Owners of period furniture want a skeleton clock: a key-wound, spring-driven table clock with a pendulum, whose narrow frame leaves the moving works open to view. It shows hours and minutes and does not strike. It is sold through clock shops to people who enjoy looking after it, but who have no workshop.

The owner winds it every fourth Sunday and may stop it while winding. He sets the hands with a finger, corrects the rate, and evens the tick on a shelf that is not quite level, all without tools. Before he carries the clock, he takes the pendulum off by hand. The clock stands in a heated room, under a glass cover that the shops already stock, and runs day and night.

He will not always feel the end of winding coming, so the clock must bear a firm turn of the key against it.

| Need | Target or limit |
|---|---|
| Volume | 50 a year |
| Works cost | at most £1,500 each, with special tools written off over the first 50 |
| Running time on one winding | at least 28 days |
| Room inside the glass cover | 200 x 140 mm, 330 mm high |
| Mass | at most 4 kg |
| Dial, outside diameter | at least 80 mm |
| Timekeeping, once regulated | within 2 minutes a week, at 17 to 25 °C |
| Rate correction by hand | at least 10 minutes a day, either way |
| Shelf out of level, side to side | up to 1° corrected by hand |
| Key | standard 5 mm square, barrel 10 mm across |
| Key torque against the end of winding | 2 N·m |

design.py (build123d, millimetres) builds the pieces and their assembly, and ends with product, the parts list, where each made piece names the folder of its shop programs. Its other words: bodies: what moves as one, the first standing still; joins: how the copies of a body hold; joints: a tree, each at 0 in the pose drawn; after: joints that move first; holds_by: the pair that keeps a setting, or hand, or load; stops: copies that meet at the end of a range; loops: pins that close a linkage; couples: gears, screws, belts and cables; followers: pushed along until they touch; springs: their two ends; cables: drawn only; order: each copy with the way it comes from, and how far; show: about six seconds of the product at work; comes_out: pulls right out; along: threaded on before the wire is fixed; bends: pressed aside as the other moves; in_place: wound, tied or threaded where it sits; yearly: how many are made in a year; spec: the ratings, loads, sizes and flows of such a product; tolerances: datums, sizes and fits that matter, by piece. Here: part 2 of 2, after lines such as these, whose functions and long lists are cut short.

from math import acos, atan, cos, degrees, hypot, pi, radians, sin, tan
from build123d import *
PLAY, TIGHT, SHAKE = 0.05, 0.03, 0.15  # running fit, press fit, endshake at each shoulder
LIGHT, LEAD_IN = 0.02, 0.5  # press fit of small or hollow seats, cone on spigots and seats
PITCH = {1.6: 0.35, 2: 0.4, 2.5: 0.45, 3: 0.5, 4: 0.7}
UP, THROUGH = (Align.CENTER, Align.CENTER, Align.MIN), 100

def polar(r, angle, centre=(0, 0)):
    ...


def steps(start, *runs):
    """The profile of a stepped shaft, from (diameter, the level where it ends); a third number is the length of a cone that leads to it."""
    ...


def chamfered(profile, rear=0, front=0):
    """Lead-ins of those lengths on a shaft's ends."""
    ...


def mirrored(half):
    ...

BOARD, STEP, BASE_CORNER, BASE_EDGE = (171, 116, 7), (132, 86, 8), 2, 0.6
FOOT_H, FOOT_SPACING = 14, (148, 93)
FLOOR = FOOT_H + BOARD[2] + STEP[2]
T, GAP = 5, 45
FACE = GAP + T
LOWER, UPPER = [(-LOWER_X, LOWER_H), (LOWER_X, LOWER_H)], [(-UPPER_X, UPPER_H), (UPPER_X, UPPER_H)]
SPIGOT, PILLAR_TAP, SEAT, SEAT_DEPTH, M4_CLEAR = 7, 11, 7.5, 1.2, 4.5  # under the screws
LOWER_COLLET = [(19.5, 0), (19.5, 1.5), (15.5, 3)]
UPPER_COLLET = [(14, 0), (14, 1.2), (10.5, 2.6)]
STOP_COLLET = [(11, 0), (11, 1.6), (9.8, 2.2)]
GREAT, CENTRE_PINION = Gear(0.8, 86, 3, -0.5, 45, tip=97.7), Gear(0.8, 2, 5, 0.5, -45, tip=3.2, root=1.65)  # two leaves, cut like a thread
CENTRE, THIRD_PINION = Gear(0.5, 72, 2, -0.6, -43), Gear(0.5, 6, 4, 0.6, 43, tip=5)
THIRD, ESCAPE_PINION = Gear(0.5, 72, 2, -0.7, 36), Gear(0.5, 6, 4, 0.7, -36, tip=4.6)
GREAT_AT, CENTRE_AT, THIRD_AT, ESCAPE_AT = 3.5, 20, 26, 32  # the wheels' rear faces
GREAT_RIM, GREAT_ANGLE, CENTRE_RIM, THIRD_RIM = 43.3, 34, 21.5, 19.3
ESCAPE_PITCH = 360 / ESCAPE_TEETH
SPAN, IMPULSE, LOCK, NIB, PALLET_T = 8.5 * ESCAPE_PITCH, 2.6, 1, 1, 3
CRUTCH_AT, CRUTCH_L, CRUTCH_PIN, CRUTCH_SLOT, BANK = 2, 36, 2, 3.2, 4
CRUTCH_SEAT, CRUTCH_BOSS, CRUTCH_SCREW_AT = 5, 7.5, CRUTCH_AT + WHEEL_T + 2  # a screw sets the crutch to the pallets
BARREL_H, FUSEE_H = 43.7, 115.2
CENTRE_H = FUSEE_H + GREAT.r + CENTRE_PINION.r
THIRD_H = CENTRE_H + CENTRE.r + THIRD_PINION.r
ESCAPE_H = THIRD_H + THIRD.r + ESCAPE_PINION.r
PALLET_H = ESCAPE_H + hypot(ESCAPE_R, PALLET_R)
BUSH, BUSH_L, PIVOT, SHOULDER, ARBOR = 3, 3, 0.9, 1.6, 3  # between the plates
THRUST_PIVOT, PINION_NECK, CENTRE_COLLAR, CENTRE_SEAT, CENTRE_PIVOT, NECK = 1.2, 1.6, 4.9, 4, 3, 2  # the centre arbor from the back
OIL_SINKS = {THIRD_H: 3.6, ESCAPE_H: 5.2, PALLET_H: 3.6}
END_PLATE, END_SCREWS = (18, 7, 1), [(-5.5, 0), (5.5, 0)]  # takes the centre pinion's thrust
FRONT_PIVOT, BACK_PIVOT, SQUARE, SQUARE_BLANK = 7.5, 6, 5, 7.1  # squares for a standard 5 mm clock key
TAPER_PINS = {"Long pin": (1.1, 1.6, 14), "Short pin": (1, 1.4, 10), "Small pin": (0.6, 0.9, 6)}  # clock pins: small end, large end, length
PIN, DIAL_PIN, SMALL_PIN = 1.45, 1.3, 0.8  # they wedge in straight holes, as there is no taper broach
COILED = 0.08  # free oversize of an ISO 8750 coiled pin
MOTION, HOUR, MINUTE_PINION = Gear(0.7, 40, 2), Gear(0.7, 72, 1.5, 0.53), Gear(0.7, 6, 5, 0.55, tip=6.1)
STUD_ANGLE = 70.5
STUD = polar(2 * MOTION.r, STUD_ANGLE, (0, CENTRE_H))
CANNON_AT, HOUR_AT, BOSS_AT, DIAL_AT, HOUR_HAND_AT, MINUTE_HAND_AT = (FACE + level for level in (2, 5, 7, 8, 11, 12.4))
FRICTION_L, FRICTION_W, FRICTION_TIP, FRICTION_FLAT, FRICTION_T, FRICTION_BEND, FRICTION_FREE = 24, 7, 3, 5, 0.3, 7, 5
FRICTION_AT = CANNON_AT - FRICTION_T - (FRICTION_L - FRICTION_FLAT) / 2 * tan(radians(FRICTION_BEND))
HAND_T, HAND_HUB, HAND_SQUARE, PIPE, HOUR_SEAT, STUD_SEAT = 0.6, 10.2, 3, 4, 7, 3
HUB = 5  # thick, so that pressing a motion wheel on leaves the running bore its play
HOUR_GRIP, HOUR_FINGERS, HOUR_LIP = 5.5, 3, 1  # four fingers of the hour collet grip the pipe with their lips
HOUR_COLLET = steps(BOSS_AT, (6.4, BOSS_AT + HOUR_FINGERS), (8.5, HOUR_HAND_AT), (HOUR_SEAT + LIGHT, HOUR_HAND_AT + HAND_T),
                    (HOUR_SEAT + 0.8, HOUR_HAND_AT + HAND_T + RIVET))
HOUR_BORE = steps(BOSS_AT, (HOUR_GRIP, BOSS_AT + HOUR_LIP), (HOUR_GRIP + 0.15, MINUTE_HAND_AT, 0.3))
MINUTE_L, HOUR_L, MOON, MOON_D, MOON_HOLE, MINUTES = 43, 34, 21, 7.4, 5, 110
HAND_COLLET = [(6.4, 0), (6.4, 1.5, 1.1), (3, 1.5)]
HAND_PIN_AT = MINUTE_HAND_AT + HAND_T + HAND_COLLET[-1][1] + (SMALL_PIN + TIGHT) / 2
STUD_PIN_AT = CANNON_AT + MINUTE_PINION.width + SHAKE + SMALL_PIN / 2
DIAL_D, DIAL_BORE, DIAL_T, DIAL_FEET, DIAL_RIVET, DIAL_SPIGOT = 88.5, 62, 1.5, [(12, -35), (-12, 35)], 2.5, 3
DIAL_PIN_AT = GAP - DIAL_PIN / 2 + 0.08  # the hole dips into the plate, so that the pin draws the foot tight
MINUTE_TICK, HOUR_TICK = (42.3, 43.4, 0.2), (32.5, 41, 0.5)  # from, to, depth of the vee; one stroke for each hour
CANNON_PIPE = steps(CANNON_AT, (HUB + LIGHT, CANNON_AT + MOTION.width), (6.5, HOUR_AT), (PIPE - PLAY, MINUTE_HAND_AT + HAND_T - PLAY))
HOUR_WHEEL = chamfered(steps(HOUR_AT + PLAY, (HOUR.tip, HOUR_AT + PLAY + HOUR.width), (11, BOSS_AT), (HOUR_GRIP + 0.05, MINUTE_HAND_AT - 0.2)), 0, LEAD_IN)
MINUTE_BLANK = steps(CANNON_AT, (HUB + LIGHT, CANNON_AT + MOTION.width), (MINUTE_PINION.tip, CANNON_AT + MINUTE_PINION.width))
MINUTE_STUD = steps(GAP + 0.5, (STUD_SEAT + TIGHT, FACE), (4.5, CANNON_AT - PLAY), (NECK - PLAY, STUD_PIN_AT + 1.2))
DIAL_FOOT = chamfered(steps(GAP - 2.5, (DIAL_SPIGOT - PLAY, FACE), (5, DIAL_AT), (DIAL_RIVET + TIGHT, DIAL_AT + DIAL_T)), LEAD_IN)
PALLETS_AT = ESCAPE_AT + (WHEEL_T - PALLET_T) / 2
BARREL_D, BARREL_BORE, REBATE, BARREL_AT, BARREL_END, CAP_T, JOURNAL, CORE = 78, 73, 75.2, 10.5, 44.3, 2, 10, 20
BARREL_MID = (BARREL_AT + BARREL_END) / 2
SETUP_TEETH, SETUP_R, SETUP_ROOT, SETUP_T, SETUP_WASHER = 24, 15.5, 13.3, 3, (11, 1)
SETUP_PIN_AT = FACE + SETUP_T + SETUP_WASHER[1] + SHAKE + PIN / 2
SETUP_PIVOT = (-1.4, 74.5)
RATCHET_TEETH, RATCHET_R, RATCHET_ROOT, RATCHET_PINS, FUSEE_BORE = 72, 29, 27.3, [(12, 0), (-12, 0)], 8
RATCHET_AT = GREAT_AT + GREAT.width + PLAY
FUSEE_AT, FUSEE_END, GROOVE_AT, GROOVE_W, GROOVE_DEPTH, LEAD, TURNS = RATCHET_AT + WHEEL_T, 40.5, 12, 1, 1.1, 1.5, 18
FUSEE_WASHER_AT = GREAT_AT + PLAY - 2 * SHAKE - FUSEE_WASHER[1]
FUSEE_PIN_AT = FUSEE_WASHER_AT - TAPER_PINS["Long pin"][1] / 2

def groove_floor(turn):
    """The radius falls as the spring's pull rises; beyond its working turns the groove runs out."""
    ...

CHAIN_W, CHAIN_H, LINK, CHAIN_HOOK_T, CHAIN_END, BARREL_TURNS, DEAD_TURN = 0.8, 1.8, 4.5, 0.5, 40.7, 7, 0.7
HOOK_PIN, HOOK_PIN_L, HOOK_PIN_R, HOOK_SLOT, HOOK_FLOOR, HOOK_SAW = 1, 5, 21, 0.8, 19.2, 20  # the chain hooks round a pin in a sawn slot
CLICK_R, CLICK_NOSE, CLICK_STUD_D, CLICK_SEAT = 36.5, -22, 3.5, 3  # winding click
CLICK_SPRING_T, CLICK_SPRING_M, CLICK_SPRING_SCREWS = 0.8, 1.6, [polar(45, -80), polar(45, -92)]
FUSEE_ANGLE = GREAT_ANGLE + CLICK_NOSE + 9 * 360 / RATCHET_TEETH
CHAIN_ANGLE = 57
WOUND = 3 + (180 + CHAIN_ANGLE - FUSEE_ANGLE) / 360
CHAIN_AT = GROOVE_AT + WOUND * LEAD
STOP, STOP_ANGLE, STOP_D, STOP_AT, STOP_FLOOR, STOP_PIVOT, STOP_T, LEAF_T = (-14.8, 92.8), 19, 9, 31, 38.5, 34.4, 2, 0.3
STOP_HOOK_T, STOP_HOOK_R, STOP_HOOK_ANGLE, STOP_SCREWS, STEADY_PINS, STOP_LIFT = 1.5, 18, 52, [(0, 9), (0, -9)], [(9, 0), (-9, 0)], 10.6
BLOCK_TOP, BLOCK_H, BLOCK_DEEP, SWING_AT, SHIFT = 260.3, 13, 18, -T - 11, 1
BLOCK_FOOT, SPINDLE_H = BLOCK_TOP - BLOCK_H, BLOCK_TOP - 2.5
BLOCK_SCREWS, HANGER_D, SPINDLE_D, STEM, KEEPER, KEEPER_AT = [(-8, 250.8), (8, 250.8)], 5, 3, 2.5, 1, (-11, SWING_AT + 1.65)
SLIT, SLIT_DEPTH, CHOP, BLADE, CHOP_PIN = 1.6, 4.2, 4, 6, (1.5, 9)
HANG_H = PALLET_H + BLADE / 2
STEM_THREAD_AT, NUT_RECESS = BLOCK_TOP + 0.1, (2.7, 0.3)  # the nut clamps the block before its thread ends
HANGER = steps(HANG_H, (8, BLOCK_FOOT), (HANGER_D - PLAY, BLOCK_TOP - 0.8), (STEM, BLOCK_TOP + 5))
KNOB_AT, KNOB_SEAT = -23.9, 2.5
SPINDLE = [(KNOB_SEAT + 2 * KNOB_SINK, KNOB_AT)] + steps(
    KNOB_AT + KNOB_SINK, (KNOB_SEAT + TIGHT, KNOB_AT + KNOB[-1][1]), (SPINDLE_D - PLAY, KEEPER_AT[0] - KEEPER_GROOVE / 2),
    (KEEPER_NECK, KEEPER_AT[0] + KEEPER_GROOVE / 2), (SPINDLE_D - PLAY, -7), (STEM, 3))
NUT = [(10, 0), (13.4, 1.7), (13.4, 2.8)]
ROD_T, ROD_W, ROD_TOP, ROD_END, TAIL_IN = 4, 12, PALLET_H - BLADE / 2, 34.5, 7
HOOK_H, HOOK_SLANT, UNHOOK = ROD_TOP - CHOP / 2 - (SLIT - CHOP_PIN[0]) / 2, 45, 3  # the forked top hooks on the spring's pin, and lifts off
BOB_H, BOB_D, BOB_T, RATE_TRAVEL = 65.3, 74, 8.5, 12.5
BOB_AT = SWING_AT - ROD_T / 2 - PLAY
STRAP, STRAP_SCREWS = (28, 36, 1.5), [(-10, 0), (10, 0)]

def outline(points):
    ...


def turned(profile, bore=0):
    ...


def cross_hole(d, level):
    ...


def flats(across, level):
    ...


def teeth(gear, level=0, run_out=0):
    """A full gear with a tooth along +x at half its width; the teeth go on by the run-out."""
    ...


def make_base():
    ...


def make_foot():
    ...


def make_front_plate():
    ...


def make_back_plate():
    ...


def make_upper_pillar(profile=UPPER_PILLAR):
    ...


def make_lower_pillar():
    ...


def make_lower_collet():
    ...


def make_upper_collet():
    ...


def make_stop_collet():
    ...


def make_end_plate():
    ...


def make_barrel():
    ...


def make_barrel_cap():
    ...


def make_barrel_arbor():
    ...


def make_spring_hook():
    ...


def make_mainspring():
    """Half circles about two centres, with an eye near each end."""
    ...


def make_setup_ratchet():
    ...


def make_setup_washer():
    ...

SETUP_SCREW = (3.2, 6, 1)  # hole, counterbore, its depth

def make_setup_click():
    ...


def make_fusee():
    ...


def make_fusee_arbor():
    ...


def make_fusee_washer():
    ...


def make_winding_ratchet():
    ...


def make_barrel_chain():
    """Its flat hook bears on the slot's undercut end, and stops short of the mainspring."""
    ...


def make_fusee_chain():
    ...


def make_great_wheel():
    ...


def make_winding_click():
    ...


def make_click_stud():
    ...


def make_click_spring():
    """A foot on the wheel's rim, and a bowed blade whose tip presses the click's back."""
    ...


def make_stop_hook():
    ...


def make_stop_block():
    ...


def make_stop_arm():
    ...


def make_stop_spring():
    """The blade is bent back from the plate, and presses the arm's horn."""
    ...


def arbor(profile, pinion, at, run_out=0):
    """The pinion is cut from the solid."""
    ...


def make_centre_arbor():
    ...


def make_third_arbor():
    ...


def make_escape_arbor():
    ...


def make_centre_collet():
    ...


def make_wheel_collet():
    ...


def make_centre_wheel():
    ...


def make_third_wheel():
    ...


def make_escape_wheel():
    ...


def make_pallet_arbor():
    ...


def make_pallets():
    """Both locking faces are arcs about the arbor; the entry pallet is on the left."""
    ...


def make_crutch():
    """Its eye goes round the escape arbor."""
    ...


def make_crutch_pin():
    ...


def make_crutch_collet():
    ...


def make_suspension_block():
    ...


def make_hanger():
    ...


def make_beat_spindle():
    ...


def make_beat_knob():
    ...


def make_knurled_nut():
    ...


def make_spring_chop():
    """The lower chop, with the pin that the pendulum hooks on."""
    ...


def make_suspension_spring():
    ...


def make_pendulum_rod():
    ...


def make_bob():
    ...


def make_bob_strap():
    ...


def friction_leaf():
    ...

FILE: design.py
def make_friction_spring():
    """As fitted; free, each arm stands FRICTION_FREE degrees higher."""
    knee = (FRICTION_FLAT / 2, 0)
    with BuildPart() as part:
        with BuildSketch(Plane.XZ):
            with BuildLine():
                FilletPolyline(mirrored([polar(FRICTION_L / 2, FRICTION_BEND, knee), knee]), radius=5 * FRICTION_T)
                offset(amount=FRICTION_T, side=Side.RIGHT)
            make_face()
        extrude(amount=FRICTION_W, both=True)
        extrude(friction_leaf(), 4, both=True, mode=Mode.INTERSECT)
    return part.part


def make_cannon_pipe():
    with BuildPart() as part:
        add(turned(CANNON_PIPE, NECK))
        add(flats(HAND_SQUARE, MINUTE_HAND_AT), mode=Mode.SUBTRACT)
    return part.part

def make_motion_wheel():
    with BuildPart() as part:
        add(teeth(MOTION))
        with Locations((0, 0, MOTION.width)):
            CounterSinkHole(HUB / 2, (HUB + LEAD_IN) / 2, counter_sink_angle=90)
    return part.part


def make_minute_pinion():
    """The wheel's seat is turned on the leaves."""
    with BuildPart() as part:
        add(teeth(MINUTE_PINION, CANNON_AT))
        with BuildSketch(Plane.XY.offset(CANNON_AT)):
            Circle(MINUTE_PINION.tip)
            Circle(MINUTE_BLANK[0][0] / 2, mode=Mode.SUBTRACT)
        extrude(amount=MOTION.width, mode=Mode.SUBTRACT)
        Hole(NECK / 2, THROUGH)
    return part.part


def make_minute_stud():
    with BuildPart() as part:
        add(turned(MINUTE_STUD))
        add(cross_hole(SMALL_PIN, STUD_PIN_AT), mode=Mode.SUBTRACT)
    return part.part


def make_hour_wheel():
    with BuildPart() as part:
        add(arbor(HOUR_WHEEL, HOUR, HOUR_WHEEL[0][1]))
        Hole(PIPE / 2, THROUGH)
    return part.part


def tick(start, end, depth):
    """An engraved vee with round ends."""
    with BuildPart() as part:
        with BuildSketch(Plane.YZ.offset(start)):
            add(outline([(0, -depth), (depth, 0), (-depth, 0)]))
        extrude(amount=end - start, dir=(1, 0, 0))
        with Locations((start, 0, -depth), (end, 0, -depth)):
            Cone(0, depth, depth, align=UP)
    return Pos(Z=DIAL_T) * part.part


def make_chapter_ring():
    with BuildPart() as part:
        add(turned(steps(0, (DIAL_D, DIAL_T)), DIAL_BORE))
        with Locations(DIAL_FEET):
            Hole(DIAL_RIVET / 2)
        for size, count in ((MINUTE_TICK, 60), (HOUR_TICK, 12)):
            with PolarLocations(0, count):
                add(tick(*size), mode=Mode.SUBTRACT)
    return part.part


def make_dial_foot():
    with BuildPart() as part:
        add(turned(DIAL_FOOT))
        add(cross_hole(DIAL_PIN, DIAL_PIN_AT), mode=Mode.SUBTRACT)
    return part.part

def make_hour_collet(profile=HOUR_COLLET):
    """The hand is riveted on its front."""
    with BuildPart() as part:
        add(turned(profile))
        add(turned(HOUR_BORE), mode=Mode.SUBTRACT)
        with Locations((0, 0, BOSS_AT)):
            for angle in (0, 90):
                Box(10, SLIT, HOUR_FINGERS, rotation=(0, 0, angle), align=UP, mode=Mode.SUBTRACT)
    return part.part


def make_hour_hand():
    with BuildPart() as part:
        with BuildSketch():
            Circle(HAND_HUB / 2)
            add(outline(mirrored([(0.95, 0), (0.4, HOUR_L)])))
            with Locations((0, MOON)):
                Circle(MOON_D / 2)
                Circle(MOON_HOLE / 2, mode=Mode.SUBTRACT)
            Circle(HOUR_SEAT / 2, mode=Mode.SUBTRACT)
        extrude(amount=HAND_T)
    return part.part


def make_minute_hand():
    with BuildPart() as part:
        with BuildSketch():
            Circle(HAND_HUB / 2)
            add(outline(mirrored([(0.9, 0), (0.3, MINUTE_L)])))
            Rectangle(HAND_SQUARE + 0.1, HAND_SQUARE + 0.1, mode=Mode.SUBTRACT)
        extrude(amount=HAND_T)
    return part.part


def make_hand_collet():
    return turned(HAND_COLLET, NECK + 0.1)


def make_screw(d, length):
    """ISO 1207 slotted cheese head, with the rounded edge of a polished clock screw."""
    head, high, slot = {1.6: (3, 1.1, 0.4), 2: (3.8, 1.4, 0.5), 3: (5.5, 2, 0.8), 4: (7, 2.6, 1.2)}[d]
    with BuildPart() as part:
        add(turned([*steps(-length, (d, 0)), (head, 0), (head, high, high / 2), (0, high)]))
        with Locations((0, 0, high)):
            Box(head, slot, high, mode=Mode.SUBTRACT)
    return part.part


def make_pin(d, length):
    return turned([(0.8 * d, 0), (d, 0.1 * d), (d, length - 0.1 * d), (0.8 * d, length)])


def wedged(name, hole, across):
    """Where a taper pin stands along z, pushed into a hole through a piece of that thickness until it binds at the mouth."""
    small, large, length = TAPER_PINS[name]
    return Pos(Z=across / 2 - length * (hole + TIGHT / 2 - small) / (large - small))


def make_bush(bore):
    """A bought clock bush, with a cup at each mouth."""
    with BuildPart() as part:
        add(turned(chamfered(steps(0, (BUSH, BUSH_L)), 0.2, 0.2)))
        add(turned([(bore + 0.4, 0), (bore, 0.2), (bore, BUSH_L - 0.2), (bore + 0.4, BUSH_L)]), mode=Mode.SUBTRACT)
    return part.part


def place(x, h, level):
    return x, GAP / 2 - level, FLOOR + h


def at(x, h, level=0, angle=0):
    """A piece that faces the viewer, turned anticlockwise by the angle."""
    return Pos(place(x, h, level)) * Rot(X=90) * Rot(Z=angle)


def behind(x, h, level=-T, angle=0):
    return at(x, h, level, angle) * Rot(Y=180)


def meshed(pinion, wheel_gear, wheel_angle, toward=90):
    """The angle at which a pinion, standing in that direction from its wheel, has a gap for the wheel's tooth."""
    return toward + 180 + 180 / pinion.teeth - (wheel_angle - toward) * wheel_gear.teeth / pinion.teeth


CENTRE_ANGLE = meshed(CENTRE_PINION, GREAT, GREAT_ANGLE)
ACROSS, UPRIGHT = Rot(Y=90), Rot(X=-90)
BASE_SCREW_Z = FOOT_H - 0.8
SCREWS = {"Frame screw": (4, 12), "Base screw": (4, 40), "Block screw": (3, 20), "Click screw": (3, 6), "Small screw": (2, 4),
          "Spring screw": (CLICK_SPRING_M, 3)}
COILED_PINS = {"Keeper pin": (KEEPER, 10), "Hook pin": (HOOK_PIN, HOOK_PIN_L)}
DOWEL_PINS = {"Ratchet pin": (2, 8), "Steady pin": (2, 6), "Stop pin": (2, 8)}
BUSHES = {"Bush": PIVOT, "Centre bush": THRUST_PIVOT}

if __name__ == "__main__":
    screw = {name: make_screw(*size) for name, size in SCREWS.items()}
    pin = {name: Pos(Z=-length / 2) * make_pin(d + COILED * (name in COILED_PINS), length) for name, (d, length) in (COILED_PINS | DOWEL_PINS).items()}
    pin |= {name: turned([(small, 0), (large, length)]) for name, (small, large, length) in TAPER_PINS.items()}
    small, large, length = TAPER_PINS["Short pin"]
    dial_pin = Pos(Z=GAP - (small + large) / 4) * Rot(Y=90 + degrees((large - small) / 2 / length)) * Pos(Z=-length / 2) * pin["Short pin"]  # lies flat on the plate
    foot, lower_pillar, upper_pillar, lower_collet, upper_collet = make_foot(), make_lower_pillar(), make_upper_pillar(), make_lower_collet(), make_upper_collet()
    cap, hook, collet, motion_wheel, dial_foot, nut = make_barrel_cap(), make_spring_hook(), make_wheel_collet(), make_motion_wheel(), make_dial_foot(), make_knurled_nut()
    bush, washer = make_bush(PIVOT), turned(steps(0, (9, 0.8)), 4.3)
    lower = [at(*p, FACE, -30) for p in LOWER] + [behind(*p) for p in LOWER]
    upper = [at(*p, FACE, angle) for p, angle in zip(UPPER, (-70, 85))] + [behind(*p) for p in UPPER]
    seats = [(spot, profile[-1][1] - SEAT_DEPTH) for spots, profile in ((lower, LOWER_COLLET), (upper, UPPER_COLLET), ([at(*STOP, FACE, 55)], STOP_COLLET)) for spot in spots]
    barrel, fusee, great, stop = at(0, BARREL_H, 0, CHAIN_ANGLE), at(0, FUSEE_H, 0, FUSEE_ANGLE), at(0, FUSEE_H, 0, GREAT_ANGLE), at(*STOP, 0, STOP_ANGLE)
    stop_hook = fusee * Pos(Z=FUSEE_END)
    centre = at(0, CENTRE_H, 0, CENTRE_ANGLE)
    bob = at(0, BOB_H, BOB_AT)
    assembly = Compound(children=[
        Pos(Z=FOOT_H) * make_base(),  # Base-1
        *[spot * foot for spot in GridLocations(*FOOT_SPACING, 2, 2)],  # Foot
        *[Pos(x, 0, BASE_SCREW_Z) * washer for x, _ in LOWER],  # Base washer
        *[Pos(x, 0, BASE_SCREW_Z) * Rot(X=180) * screw["Base screw"] for x, _ in LOWER],  # Base screw
        at(0, 0, GAP) * make_front_plate(),  # Front plate-1
        behind(0, 0, 0) * make_back_plate(),  # Back plate-1
        *[at(*p) * lower_pillar for p in LOWER],  # Lower pillar
        *[at(*p) * upper_pillar for p in UPPER],  # Upper pillar
        *[spot * lower_collet for spot in lower],  # Lower collet
        *[spot * upper_collet for spot in upper],  # Upper collet
        at(*STOP, FACE) * make_stop_collet(),  # Stop collet-1
        *[spot * Pos(Z=seat) * screw["Frame screw"] for spot, seat in seats],  # Frame screw
        *[at(0, h, level) * bush for level in (GAP, -BUSH_L) for h in OIL_SINKS],  # Bush
        at(0, CENTRE_H, -BUSH_L) * make_bush(THRUST_PIVOT),  # Centre bush-1
        behind(0, CENTRE_H) * make_end_plate(),  # End plate-1
        *[behind(x, CENTRE_H + h, -T - END_PLATE[2]) * screw["Small screw"] for x, h in END_SCREWS],  # Small screw
        barrel * make_barrel(),  # Barrel-1
        *[barrel * spot * cap for spot in (Pos(Z=BARREL_AT), Pos(Z=BARREL_END) * Rot(X=180))],  # Barrel cap
        at(0, BARREL_H) * make_barrel_arbor(),  # Barrel arbor-1
        barrel * Pos(CORE / 2, 0, BARREL_MID) * ACROSS * hook,  # Spring hook-1
        barrel * Pos(BARREL_BORE / 2, 0, BARREL_MID) * Rot(Y=-90) * hook,  # Spring hook-2
        barrel * Pos(Z=BARREL_MID) * make_mainspring(),  # Mainspring-1
        barrel * make_barrel_chain(),  # Barrel chain-1
        at(0, BARREL_H, FACE) * make_setup_ratchet(),  # Setup ratchet-1
        at(0, BARREL_H, FACE + SETUP_T) * make_setup_washer(),  # Setup washer-1
        at(0, BARREL_H, SETUP_PIN_AT) * UPRIGHT * wedged("Long pin", PIN, SQUARE) * pin["Long pin"],  # Long pin-1
        at(*SETUP_PIVOT, FACE) * make_setup_click(),  # Setup click-1
        at(*SETUP_PIVOT, FACE + SETUP_T - SETUP_SCREW[2], 35) * screw["Click screw"],  # Click screw-1
        fusee * make_fusee(),  # Fusee-1
        fusee * make_fusee_arbor(),  # Fusee arbor-1
        fusee * make_fusee_chain(),  # Fusee chain-1
        fusee * Pos(Z=RATCHET_AT) * make_winding_ratchet(),  # Winding ratchet-1
        *[fusee * Pos(*p, RATCHET_AT + 4.1) * pin["Ratchet pin"] for p in RATCHET_PINS],  # Ratchet pin
        fusee * Pos(HOOK_PIN_R, 0, FUSEE_AT + HOOK_PIN_L / 2) * pin["Hook pin"],  # Hook pin-1
        stop_hook * make_stop_hook(),  # Stop hook-1
        *[stop_hook * Pos(*p, STOP_HOOK_T) * screw["Small screw"] for p in STOP_SCREWS],  # Small screw
        *[stop_hook * Pos(*p, STOP_HOOK_T - 3) * pin["Steady pin"] for p in STEADY_PINS],  # Steady pin
        fusee * Pos(Z=FUSEE_WASHER_AT) * make_fusee_washer(),  # Fusee washer-1
        fusee * Pos(Z=FUSEE_PIN_AT) * UPRIGHT * wedged("Long pin", PIN, FUSEE_BORE - PLAY) * pin["Long pin"],  # Long pin-2
        great * Pos(Z=GREAT_AT) * make_great_wheel(),  # Great wheel-1
        great * Pos(Z=RATCHET_AT) * make_winding_click(),  # Winding click-1
        great * Pos(CLICK_R, 0, GREAT_AT) * make_click_stud(),  # Click stud-1
        great * Pos(Z=GREAT_AT + GREAT.width) * make_click_spring(),  # Click spring-1
        *[great * Pos(*p, GREAT_AT + GREAT.width + CLICK_SPRING_T) * screw["Spring screw"] for p in CLICK_SPRING_SCREWS],  # Spring screw
        stop * make_stop_block(),  # Stop block-1
        stop * Pos(0, STOP_T / 2, STOP_PIVOT) * Rot(X=90) * make_stop_arm(),  # Stop arm-1
        stop * Pos(Z=STOP_PIVOT) * UPRIGHT * pin["Stop pin"],  # Stop pin-1
        stop * Pos(Z=GAP - LEAF_T) * make_stop_spring(),  # Stop spring-1
        centre * make_centre_arbor(),  # Centre arbor-1
        at(0, CENTRE_H, CENTRE_AT) * make_centre_collet(),  # Centre collet-1
        at(0, CENTRE_H, CENTRE_AT, 90) * make_centre_wheel(),  # Centre wheel-1
        at(0, THIRD_H, 0, meshed(THIRD_PINION, CENTRE, 90)) * make_third_arbor(),  # Third arbor-1
        at(0, THIRD_H, THIRD_AT) * collet,  # Wheel collet-1
        at(0, THIRD_H, THIRD_AT, 90) * make_third_wheel(),  # Third wheel-1
        at(0, ESCAPE_H, 0, meshed(ESCAPE_PINION, THIRD, 90)) * make_escape_arbor(),  # Escape arbor-1
        at(0, ESCAPE_H, ESCAPE_AT) * collet,  # Wheel collet-2
        at(0, ESCAPE_H, ESCAPE_AT, 90.7 + SPAN / 2) * make_escape_wheel(),  # Escape wheel-1
        at(0, PALLET_H) * make_pallet_arbor(),  # Pallet arbor-1
        at(0, PALLET_H, PALLETS_AT) * make_pallets(),  # Pallets-1
        at(0, PALLET_H, CRUTCH_AT) * make_crutch(),  # Crutch-1
        at(0, PALLET_H) * make_crutch_collet(),  # Crutch collet-1
        at(0, PALLET_H + (ARBOR - PLAY) / 2 + SCREWS["Small screw"][1], CRUTCH_SCREW_AT) * UPRIGHT * screw["Small screw"],  # Small screw-5
        at(0, PALLET_H - CRUTCH_L, CRUTCH_AT) * make_crutch_pin(),  # Crutch pin-1
        at(0, 0) * make_suspension_block(),  # Suspension block-1
        *[behind(*p, 2 - T - BLOCK_DEEP) * screw["Block screw"] for p in BLOCK_SCREWS],  # Block screw
        Pos(place(0, 0, SWING_AT)) * Rot(Z=90) * make_hanger(),  # Hanger-1
        at(0, BLOCK_TOP, SWING_AT) * UPRIGHT * nut,  # Knurled nut-1
        at(0, SPINDLE_H, SWING_AT) * ACROSS * make_beat_spindle(),  # Beat spindle-1
        at(KNOB_AT, SPINDLE_H, SWING_AT) * ACROSS * make_beat_knob(),  # Beat knob-1
        at(KEEPER_AT[0], BLOCK_TOP, KEEPER_AT[1]) * UPRIGHT * pin["Keeper pin"],  # Keeper pin-1
        at(0, PALLET_H, SWING_AT) * make_suspension_spring(),  # Suspension spring-1
        at(0, ROD_TOP - CHOP / 2, SWING_AT) * make_spring_chop(),  # Spring chop-1
        at(0, HANG_H + CHOP / 2, SWING_AT) * ACROSS * wedged("Long pin", PIN, HANGER[0][0]) * pin["Long pin"],  # Long pin-3
        at(0, 0, SWING_AT - ROD_T / 2) * make_pendulum_rod(),  # Pendulum rod-1
        at(0, ROD_END + TAIL_IN, SWING_AT) * UPRIGHT * turned(steps(-25, (STEM, 0))),  # Rating thread-1
        at(0, BOB_H - BOB_D / 2, SWING_AT) * Rot(X=90) * nut,  # Knurled nut-2
        bob * make_bob(),  # Bob-1
        bob * Pos(Z=-STRAP[2]) * make_bob_strap(),  # Bob strap-1
        *[behind(x, BOB_H + h, BOB_AT - STRAP[2]) * screw["Small screw"] for x, h in STRAP_SCREWS],  # Small screw
        at(0, CENTRE_H, FRICTION_AT) * make_friction_spring(),  # Friction spring-1
        at(0, CENTRE_H, 0, -6 * MINUTES) * make_cannon_pipe(),  # Cannon pipe-1
        at(0, CENTRE_H, CANNON_AT, STUD_ANGLE) * motion_wheel,  # Motion wheel-1
        at(*STUD, CANNON_AT, meshed(MOTION, MOTION, STUD_ANGLE, STUD_ANGLE)) * motion_wheel,  # Motion wheel-2
        at(*STUD, 0, meshed(MINUTE_PINION, HOUR, STUD_ANGLE, STUD_ANGLE)) * make_minute_pinion(),  # Minute pinion-1
        at(*STUD) * make_minute_stud(),  # Minute stud-1
        at(*STUD, STUD_PIN_AT) * UPRIGHT * wedged("Small pin", SMALL_PIN, NECK - PLAY) * pin["Small pin"],  # Small pin-1
        at(0, CENTRE_H, 0, STUD_ANGLE) * make_hour_wheel(),  # Hour wheel-1
        at(0, CENTRE_H, DIAL_AT) * make_chapter_ring(),  # Chapter ring-1
        *[at(x, CENTRE_H + h, 0, 90) * dial_foot for x, h in DIAL_FEET],  # Dial foot
        *[at(x, CENTRE_H + h, 0, 180 * (x < 0)) * dial_pin for x, h in DIAL_FEET],  # Short pin
        at(0, CENTRE_H) * make_hour_collet(),  # Hour collet-1
        at(0, CENTRE_H, HOUR_HAND_AT, -MINUTES / 2) * make_hour_hand(),  # Hour hand-1
        at(0, CENTRE_H, MINUTE_HAND_AT, -6 * MINUTES) * make_minute_hand(),  # Minute hand-1
        at(0, CENTRE_H, MINUTE_HAND_AT + HAND_T) * make_hand_collet(),  # Hand collet-1
        centre * Pos(Z=HAND_PIN_AT) * UPRIGHT * wedged("Small pin", SMALL_PIN, NECK - PLAY) * pin["Small pin"],  # Small pin-2
    ])


def made(material, finish, *names):
    return {name: {"folder": name.lower().replace(" ", "_"), "material": material, "finish": finish} for name in names}


def copies(name, *numbers):
    return [f"{name}-{n}" for n in numbers]


def one(*names):
    return [f"{name}-1" for name in names]


def thread(male, d, start, end):
    return {"male": male, "d": d, "pitch": PITCH[d], "from": start, "to": end}


def hinge(name, moves, x, h, on="frame", **more):
    return {"name": name, "type": "hinge", "on": on, "moves": moves, "at": place(x, h, GAP / 2), "axis": FRONT, **more}


def put(names, way, travel):
    return {"put": [names] if isinstance(names, str) else names, "from": list(way), "travel": travel}


def into_mesh(name, pinion, h):
    """An arbor is stood in the back plate, turning as its leaves slide into the wheel."""
    return {**put(name, FRONT, 70), "lead": 2 * pi * pinion.r / tan(radians(pinion.helix)), "at": place(0, h, 0)}


def group(name, first, *rest):
    return {"group": name, "steps": [{"put": [first]}, *rest]}


def radial(angle):
    x, z = polar(1, angle)
    return x, 0, z


FRONT, BACK, TOP, BELOW, LEFT, RIGHT = (0, -1, 0), (0, 1, 0), (0, 0, 1), (0, 0, -1), (-1, 0, 0), (1, 0, 0)

CHAIN_LEAVES = polar(groove_floor(WOUND) + CHAIN_H / 2, 180 + CHAIN_ANGLE, (0, FUSEE_H))
CHAIN_MEETS = polar(BARREL_D / 2 + CHAIN_H / 2, CHAIN_ANGLE, (0, BARREL_H))

pieces = {
    **made("mahogany", "black paint", "Base", "Foot"),
    **made("brass C360", "brass", "Front plate", "Back plate", "Lower pillar", "Upper pillar", "Lower collet", "Upper collet", "Stop collet",
           "Barrel", "Barrel cap", "Setup ratchet", "Setup washer", "Setup click", "Fusee", "Winding ratchet", "Fusee washer", "Great wheel",
           "Stop block", "Centre wheel", "Third wheel", "Escape wheel", "Suspension block", "Hanger", "Knurled nut", "Beat knob", "Pendulum rod",
           "Bob", "Bob strap", "Cannon pipe", "Motion wheel", "Minute pinion", "Hour wheel", "Hand collet", "Crutch collet"),
    **made("brass C260", "brass", "Centre collet", "Wheel collet", "Hour collet"),
    **made("phosphor bronze", "bronze", "Click spring"),
    **made("brass C360", "silver", "Chapter ring", "Dial foot"),
    **made("tool steel O1", "steel", "Centre arbor", "Third arbor", "Escape arbor", "Pallet arbor", "Pallets", "Winding click"),
    **made("steel C45", "steel", "Barrel arbor", "Fusee arbor", "Spring hook", "Click stud", "Stop hook", "Stop arm", "Crutch", "Minute stud"),
    **made("mild steel S235", "steel", "Beat spindle", "Crutch pin"),  # soft enough to rivet
    **made("spring steel", "blackened steel", "Hour hand", "Minute hand"),
    **made("spring steel", "steel", "Stop spring", "End plate", "Friction spring"),
    **{name: {"bought": f"slotted cheese head screw ISO 1207 M{d}x{length}", "material": "steel", "finish": "polished steel",
              "threads": [thread(True, d, (0, 0, 0), (0, 0, -length))]} for name, (d, length) in SCREWS.items()},
    **{name: {"bought": f"coiled spring pin ISO 8750 {d}x{length}", "material": "spring steel", "finish": "steel"} for name, (d, length) in COILED_PINS.items()},
    **{name: {"bought": f"clock taper pin {a} to {b} x {length}", "material": "steel", "finish": "steel"} for name, (a, b, length) in TAPER_PINS.items()},
    **{name: {"bought": f"hardened dowel pin ISO 8734 {d}x{length}", "material": "bearing steel 100Cr6", "finish": "steel"} for name, (d, length) in DOWEL_PINS.items()},
    **{name: {"bought": f"fusee chain {CHAIN_W} x {CHAIN_H} x 2300 with hooks", "material": "steel", "finish": "dark steel"} for name in ("Barrel chain", "Fusee chain")},
    "Base washer": {"bought": "ISO7089 M4"},
    "Rating thread": {"bought": "ROD M2.5x25"},
    **{name: {"bought": f"clock pivot bush {bore} x {BUSH} x {BUSH_L}", "material": "phosphor bronze", "finish": "bronze"} for name, bore in BUSHES.items()},
    "Mainspring": {"bought": "fusee mainspring, hole ends, 28 x 0.5 x 72", "material": "spring steel", "finish": "blued steel", "flexible": True},
    # One bought unit: the blade with its upper chop, and the lower chop with its cross pin
    **{name: {"bought": "pendulum suspension spring 14 x 4 x 0.1", "material": "spring steel", "finish": "steel"} for name in ("Suspension spring", "Spring chop")},
}
for name in ("Click spring", "Stop spring", "Suspension spring", "Friction spring", "Hour collet"):
    pieces[name]["flexible"] = True
for name in ("Centre collet", "Wheel collet", "Hour collet", "Crutch pin", "Beat spindle"):
    pieces[name]["set"] = True
pieces["Hanger"]["threads"] = [thread(True, STEM, (0, 0, STEM_THREAD_AT), (0, 0, BLOCK_TOP + 5)), thread(False, STEM, (0, -2.5, SPINDLE_H), (0, 2.5, SPINDLE_H))]
pieces["Beat spindle"]["threads"] = [thread(True, STEM, (0, 0, -6), (0, 0, SPINDLE[-1][1]))]
pieces["Pendulum rod"]["threads"] = [thread(False, STEM, (0, ROD_END, ROD_T / 2), (0, ROD_END + TAIL_IN + 1, ROD_T / 2))]
pieces["Crutch collet"]["threads"] = [thread(False, 2, (0, CRUTCH_BOSS / 2, CRUTCH_SCREW_AT), (0, ARBOR / 2, CRUTCH_SCREW_AT))]
pieces["Knurled nut"]["threads"] = [thread(False, STEM, (0, 0, NUT_RECESS[1]), (0, 0, NUT[-1][1]))]

product = {
    "name": "Fusee skeleton clock",
    "yearly": 50,
    "pieces": pieces,
    "bodies": {
        "frame": one("Base"),
        "barrel arbor": one("Barrel arbor", "Spring hook", "Setup ratchet", "Setup washer", "Long pin"),
        "setup click": one("Setup click"),
        "click screw": one("Click screw"),
        "barrel": one("Barrel", "Barrel chain") + copies("Barrel cap", 1, 2) + ["Spring hook-2"],
        "fusee": one("Fusee", "Fusee arbor", "Fusee chain", "Winding ratchet", "Stop hook", "Fusee washer", "Hook pin") + copies("Ratchet pin", 1, 2)
        + copies("Steady pin", 1, 2) + copies("Small screw", 3, 4) + ["Long pin-2"],
        "great wheel": one("Great wheel", "Click stud", "Click spring") + copies("Spring screw", 1, 2),
        "click": one("Winding click"),
        "stop arm": one("Stop arm"),
        "centre wheel": one("Centre arbor", "Centre collet", "Centre wheel") + ["Small pin-2"],
        "third wheel": one("Third arbor", "Wheel collet", "Third wheel"),
        "escape wheel": one("Escape arbor", "Escape wheel") + ["Wheel collet-2"],
        "anchor": one("Pallet arbor", "Pallets", "Crutch", "Crutch collet", "Crutch pin") + ["Small screw-5"],
        "beat screw": one("Beat spindle", "Beat knob"),
        "hanger": one("Hanger", "Suspension spring") + ["Long pin-3"],
        "top nut": one("Knurled nut"),
        "pendulum": one("Pendulum rod", "Rating thread", "Spring chop"),
        "rating nut": ["Knurled nut-2"],
        "bob": one("Bob", "Bob strap") + copies("Small screw", 6, 7),
        "cannon": one("Cannon pipe", "Motion wheel", "Minute hand", "Hand collet", "Friction spring"),
        "minute wheel": ["Motion wheel-2", "Minute pinion-1"],
        "hour wheel": one("Hour wheel", "Hour collet", "Hour hand"),
    },
    "joins": [
        *[[foot, "Base-1", "glue"] for foot in copies("Foot", 1, 2, 3, 4)],
        *[[f"Bush-{n}", "Front plate-1" if n < 4 else "Back plate-1", "press"] for n in range(1, 7)],
        *[[*one(a, b), "press"] for a, b in (
            ("Spring hook", "Barrel arbor"), ("Long pin", "Barrel arbor"), ("Fusee", "Fusee arbor"), ("Click stud", "Great wheel"), ("Stop pin", "Stop block"),
            ("Centre collet", "Centre arbor"), ("Wheel collet", "Third arbor"), ("Pallets", "Pallet arbor"), ("Crutch", "Crutch collet"),
            ("Crutch pin", "Crutch"), ("Beat knob", "Beat spindle"), ("Keeper pin", "Suspension block"), ("Centre bush", "Back plate"),
            ("Motion wheel", "Cannon pipe"), ("Minute stud", "Front plate"), ("Small pin", "Minute stud"), ("Hour hand", "Hour collet"), ("Hook pin", "Fusee"))],
        *[[f"{a}-2", f"{b}-1", "press"] for a, b in (
            ("Spring hook", "Barrel"), ("Long pin", "Fusee arbor"), ("Wheel collet", "Escape arbor"),
            ("Motion wheel", "Minute pinion"), ("Small pin", "Centre arbor"))],
        *[[f"{a}-{n}", f"{b}-1", "press"] for n in (1, 2) for a, b in (
            ("Barrel cap", "Barrel"), ("Ratchet pin", "Fusee"), ("Ratchet pin", "Winding ratchet"), ("Steady pin", "Fusee"), ("Steady pin", "Stop hook"),
            ("Dial foot", "Chapter ring"))],
        *[[f"Short pin-{n}", f"Dial foot-{n}", "press"] for n in (1, 2)], ["Long pin-3", "Hanger-1", "press"],
        ["Crutch pin-1", "Crutch-1", "stake"], ["Beat spindle-1", "Beat knob-1", "stake"],
        ["Hour collet-1", "Hour hand-1", "stake"], ["Hour collet-1", "Hour wheel-1", "clamp"], ["Pendulum rod-1", "Spring chop-1", "rests"],
        *[[collet, f"{name} wheel-1", how] for how in ("press", "stake")
          for collet, name in (("Centre collet-1", "Centre"), ("Wheel collet-1", "Third"), ("Wheel collet-2", "Escape"))],
        ["Barrel chain-1", "Barrel-1", "linked"], ["Fusee chain-1", "Hook pin-1", "linked"],  # open hooks, kept in by the chain's pull
        ["Rating thread-1", "Pendulum rod-1", "glue"],  # thread-locked
    ],
    "joints": [
        {"name": "clamp", "type": "screw", "on": "hanger", "moves": "top nut", "at": place(0, BLOCK_TOP, SWING_AT), "axis": TOP, "pitch": PITCH[STEM],
         "range": [0, 12 * 360], "comes_out": True},
        {"name": "beat knob", "type": "hinge", "on": "frame", "moves": "beat screw", "at": place(0, SPINDLE_H, SWING_AT), "axis": RIGHT,
         "range": [-360 * SHIFT / PITCH[STEM], 360 * SHIFT / PITCH[STEM]], "after": {"clamp": 90}},
        {"name": "beat", "type": "slide", "on": "frame", "moves": "hanger", "at": place(0, SPINDLE_H, SWING_AT), "axis": RIGHT, "range": [-SHIFT, SHIFT]},
        hinge("swing", "pendulum", 0, PALLET_H, "hanger", range=[-BANK, BANK], flexes="Suspension spring-1"),
        {"name": "rate", "type": "screw", "on": "pendulum", "moves": "rating nut", "at": place(0, ROD_END, SWING_AT), "axis": TOP, "pitch": PITCH[STEM],
         "range": [-360 * RATE_TRAVEL / PITCH[STEM], 360 * (ROD_END - BOB_H + BOB_D / 2) / PITCH[STEM]], "comes_out": True},
        {"name": "bob", "type": "slide", "on": "pendulum", "moves": "bob", "at": place(0, BOB_H, SWING_AT), "axis": TOP, "range": [-RATE_TRAVEL, ROD_END - BOB_H + BOB_D / 2]},
        hinge("pallets", "anchor", 0, PALLET_H),
        hinge("escape", "escape wheel", 0, ESCAPE_H),
        hinge("third", "third wheel", 0, THIRD_H),
        hinge("centre", "centre wheel", 0, CENTRE_H),
        hinge("great", "great wheel", 0, FUSEE_H),
        hinge("wind", "fusee", 0, FUSEE_H, "great wheel", holds_by=one("Winding click", "Winding ratchet")),
        hinge("click", "click", *polar(CLICK_R, GREAT_ANGLE, (0, FUSEE_H)), "great wheel", range=[-1, 9]),
        hinge("barrel", "barrel", 0, BARREL_H),  # rides on the barrel arbor
        {"name": "click screw", "type": "screw", "on": "frame", "moves": "click screw", "at": place(*SETUP_PIVOT, FACE), "axis": FRONT, "pitch": PITCH[3],
         "range": [0, 9 * 360], "comes_out": True},
        hinge("set up", "barrel arbor", 0, BARREL_H, holds_by=one("Setup click", "Setup ratchet"), after={"click screw": 180}),
        hinge("setup click", "setup click", *SETUP_PIVOT, range=[-1, 8]),
        {"name": "stop work", "type": "hinge", "on": "frame", "moves": "stop arm", "at": place(*STOP, STOP_PIVOT), "axis": radial(STOP_ANGLE - 90),
         "range": [0, STOP_LIFT], "holds_by": "load"},
        hinge("set hands", "cannon", 0, CENTRE_H, "centre wheel", holds_by=one("Friction spring", "Centre arbor")),
        hinge("minute", "minute wheel", *STUD),
        hinge("hour", "hour wheel", 0, CENTRE_H),  # rides on the cannon pipe
    ],
    "stops": [{"joint": "swing", "at": side * BANK, "between": one("Crutch pin", "Back plate")} for side in (-1, 1)]
    + [{"joint": "stop work", "at": end, "between": one("Stop arm", "Stop block")} for end in (0, STOP_LIFT)],
    "loops": [{"between": ["pendulum", "anchor"], "type": "slot", "at": place(0, PALLET_H - CRUTCH_L, SWING_AT), "axis": FRONT, "along": TOP}],
    "couples": [
        {"follows": "third", "drive": "escape", "ratio": -ESCAPE_PINION.teeth / THIRD.teeth, "between": one("Third wheel", "Escape arbor")},
        {"follows": "centre", "drive": "third", "ratio": -THIRD_PINION.teeth / CENTRE.teeth, "between": one("Centre wheel", "Third arbor")},
        {"follows": "great", "drive": "centre", "ratio": -CENTRE_PINION.teeth / GREAT.teeth, "between": one("Great wheel", "Centre arbor")},
        {"follows": "barrel", "drive": "wind", "ratio": -(2 * groove_floor(WOUND) + CHAIN_H) / (BARREL_D + CHAIN_H), "cable": True},
        {"follows": "minute", "drive": "set hands", "ratio": -1, "between": copies("Motion wheel", 2, 1)},
        {"follows": "hour", "drive": "minute", "ratio": -MINUTE_PINION.teeth / HOUR.teeth, "between": one("Hour wheel", "Minute pinion")},
        {"follows": "beat", "drive": "beat knob", "ratio": -PITCH[STEM] / 360, "between": one("Hanger", "Beat spindle")},
    ],
    "followers": [
        {"joint": "escape", "between": one("Escape wheel", "Pallets"), "toward": -1, "runs_on": ESCAPE_PITCH},
        {"joint": "click", "between": one("Winding click", "Winding ratchet"), "toward": -1},
        {"joint": "setup click", "between": one("Setup click", "Setup ratchet"), "toward": -1},
        {"joint": "bob", "between": ["Bob-1", "Knurled nut-2"], "toward": -1},
    ],
    "springs": [{"copy": "Mainspring-1", "from": ["barrel arbor", place(*polar(CORE / 2, CHAIN_ANGLE, (0, BARREL_H)), BARREL_MID)],
                 "to": ["barrel", place(*polar(BARREL_BORE / 2, CHAIN_ANGLE, (0, BARREL_H)), BARREL_MID)]}],
    "bends": [one("Click spring", "Winding click"), one("Stop spring", "Stop arm")],
    "cables": [{"d": CHAIN_W + 0.1, "finish": "dark steel", "through": [
        ["fusee", place(*CHAIN_LEAVES, CHAIN_AT), radial(CHAIN_ANGLE - 90)], ["barrel", place(*CHAIN_MEETS, CHAIN_AT), radial(CHAIN_ANGLE - 90)]]}],
    "order": [
        group("barrel", "Barrel-1", {"put": ["Spring hook-2"], "from": radial(180 + CHAIN_ANGLE), "travel": 8}, put("Barrel cap-1", BACK, 10),
              group("barrel arbor", "Barrel arbor-1", put("Spring hook-1", radial(CHAIN_ANGLE), 8)), put("@barrel arbor", FRONT, 55),
              {"put": ["Mainspring-1"], "in_place": "wound"}, put("Barrel cap-2", FRONT, 25)),
        group("great wheel", "Great wheel-1", put("Winding click-1", FRONT, 10), put("Click stud-1", FRONT, 10), put("Click spring-1", FRONT, 10),
              put(copies("Spring screw", 1, 2), FRONT, 10)),
        group("centre wheel", "Centre collet-1", put("Centre wheel-1", FRONT, 10)),
        group("third wheel", "Wheel collet-1", put("Third wheel-1", FRONT, 10)),
        group("escape wheel", "Wheel collet-2", put("Escape wheel-1", FRONT, 10)),
        group("centre arbor", "Centre arbor-1", put("@centre wheel", FRONT, 50)),
        group("third arbor", "Third arbor-1", put("@third wheel", FRONT, 30)),
        group("escape arbor", "Escape arbor-1", put("@escape wheel", FRONT, 25)),
        group("crutch", "Crutch collet-1", put("Crutch-1", BACK, 10), put("Crutch pin-1", BACK, 10), put("Small screw-5", TOP, 10)),
        group("anchor", "Pallet arbor-1", put("Pallets-1", FRONT, 20)),
        group("fusee", "Fusee-1", put("Fusee arbor-1", FRONT, 50), put("Stop hook-1", FRONT, 20), put(copies("Steady pin", 1, 2), FRONT, 10),
              put(copies("Small screw", 3, 4), FRONT, 10), put("Hook pin-1", BACK, 10), put("Winding ratchet-1", BACK, 15), put(copies("Ratchet pin", 1, 2), BACK, 15),
              put("@great wheel", BACK, 20), put("Fusee washer-1", BACK, 10), put("Long pin-2", radial(FUSEE_ANGLE + 90), 15)),
        group("stop", "Stop block-1", put("Stop arm-1", BACK, 15), put("Stop pin-1", radial(STOP_ANGLE - 90), 12), put("Stop spring-1", FRONT, 10)),
        group("front plate", "Front plate-1", put(copies("Bush", 1, 2, 3), BACK, 10), put("Minute stud-1", FRONT, 10), put("@stop", BACK, 15),
              put("Stop collet-1", FRONT, 10), put("Frame screw-9", FRONT, 15)),
        {"put": ["Back plate-1"]}, put(copies("Bush", 4, 5, 6) + ["Centre bush-1"], FRONT, 10), put("End plate-1", BACK, 10), put(copies("Small screw", 1, 2), BACK, 10),
        put(copies("Lower pillar", 1, 2) + copies("Upper pillar", 1, 2), FRONT, 10), put(copies("Lower collet", 3, 4) + copies("Upper collet", 3, 4), BACK, 10),
        put(copies("Frame screw", 3, 4, 7, 8), BACK, 15), put("@fusee", FRONT, 70), put("@barrel", FRONT, 70), put("@crutch", FRONT, 70),
        into_mesh("@centre arbor", CENTRE_PINION, CENTRE_H), into_mesh("@third arbor", THIRD_PINION, THIRD_H), into_mesh("@escape arbor", ESCAPE_PINION, ESCAPE_H),
        put("@anchor", FRONT, 70), put("@front plate", FRONT, 35),  # the crutch's screw is tightened once the pallet arbor is in
        put(copies("Lower collet", 1, 2) + copies("Upper collet", 1, 2), FRONT, 10), put(copies("Frame screw", 1, 2, 5, 6), FRONT, 15),
        {"put": ["Barrel chain-1"], "in_place": "wound"}, {"put": ["Fusee chain-1"], "in_place": "wound"},
        put("Setup ratchet-1", FRONT, 12), put("Setup click-1", FRONT, 10), put("Click screw-1", FRONT, 10), put("Setup washer-1", FRONT, 10), put("Long pin-1", TOP, 12),
        put("Friction spring-1", FRONT, 18), group("cannon", "Cannon pipe-1", put("Motion wheel-1", BACK, 10)), put("@cannon", FRONT, 18),
        group("minute wheel", "Minute pinion-1", put("Motion wheel-2", BACK, 10)), put("@minute wheel", FRONT, 12), put("Small pin-1", TOP, 8), put("Hour wheel-1", FRONT, 15),
        group("dial", "Chapter ring-1", put(copies("Dial foot", 1, 2), BACK, 10)), put("@dial", FRONT, 25), put("Short pin-1", RIGHT, 15), put("Short pin-2", LEFT, 15),
        group("hour hand", "Hour collet-1", put("Hour hand-1", FRONT, 10)), put("@hour hand", FRONT, 12),
        put("Minute hand-1", FRONT, 10), put("Hand collet-1", FRONT, 10), put("Small pin-2", radial(CENTRE_ANGLE + 90), 8),
        group("base", "Base-1", put(copies("Foot", 1, 2, 3, 4), BELOW, 10)), put("@base", BELOW, 30), put(copies("Base washer", 1, 2), BELOW, 20),
        put(copies("Base screw", 1, 2), BELOW, 45),
        group("beat screw", "Beat spindle-1", put("Beat knob-1", LEFT, 10)),
        group("suspension", "Suspension block-1", put("Hanger-1", BELOW, 25), put("@beat screw", LEFT, 25), put("Keeper pin-1", TOP, 10), put("Knurled nut-1", TOP, 10),
              put(one("Suspension spring", "Spring chop"), BELOW, 10), put("Long pin-3", RIGHT, 15)),
        put("@suspension", BACK, 20), put(copies("Block screw", 1, 2), BACK, 20),
        group("pendulum", "Pendulum rod-1", put("Rating thread-1", BELOW, 12), put("Bob-1", FRONT, 10), put("Bob strap-1", BACK, 10),
              put(copies("Small screw", 6, 7), BACK, 10), put("Knurled nut-2", BELOW, 15)),
        {"put": ["@pendulum"], "path": [(0, UNHOOK * tan(radians(HOOK_SLANT)), UNHOOK), (0, 20, 0)]},
    ],
    # Ratchet and stop hook are clamped to the fusee, and their dowel holes are reamed through both pieces at once
    "tolerances": {"together": [["Fusee", "Winding ratchet"], ["Fusee", "Stop hook"]]},
    "show": [
        {"move": {"wind": -20}, "seconds": 0.8}, {"move": {"set hands": -420}, "seconds": 1.6},
        *[{"move": {"swing": 3 * (-1) ** beat}, "seconds": 60 / 144} for beat in range(9)],
    ],
    "spec": {"size": [BOARD[0], BOARD[1], 295], "grams": 3080, "loads": [{"joint": "wind", "newton_metres": 2}]},
}
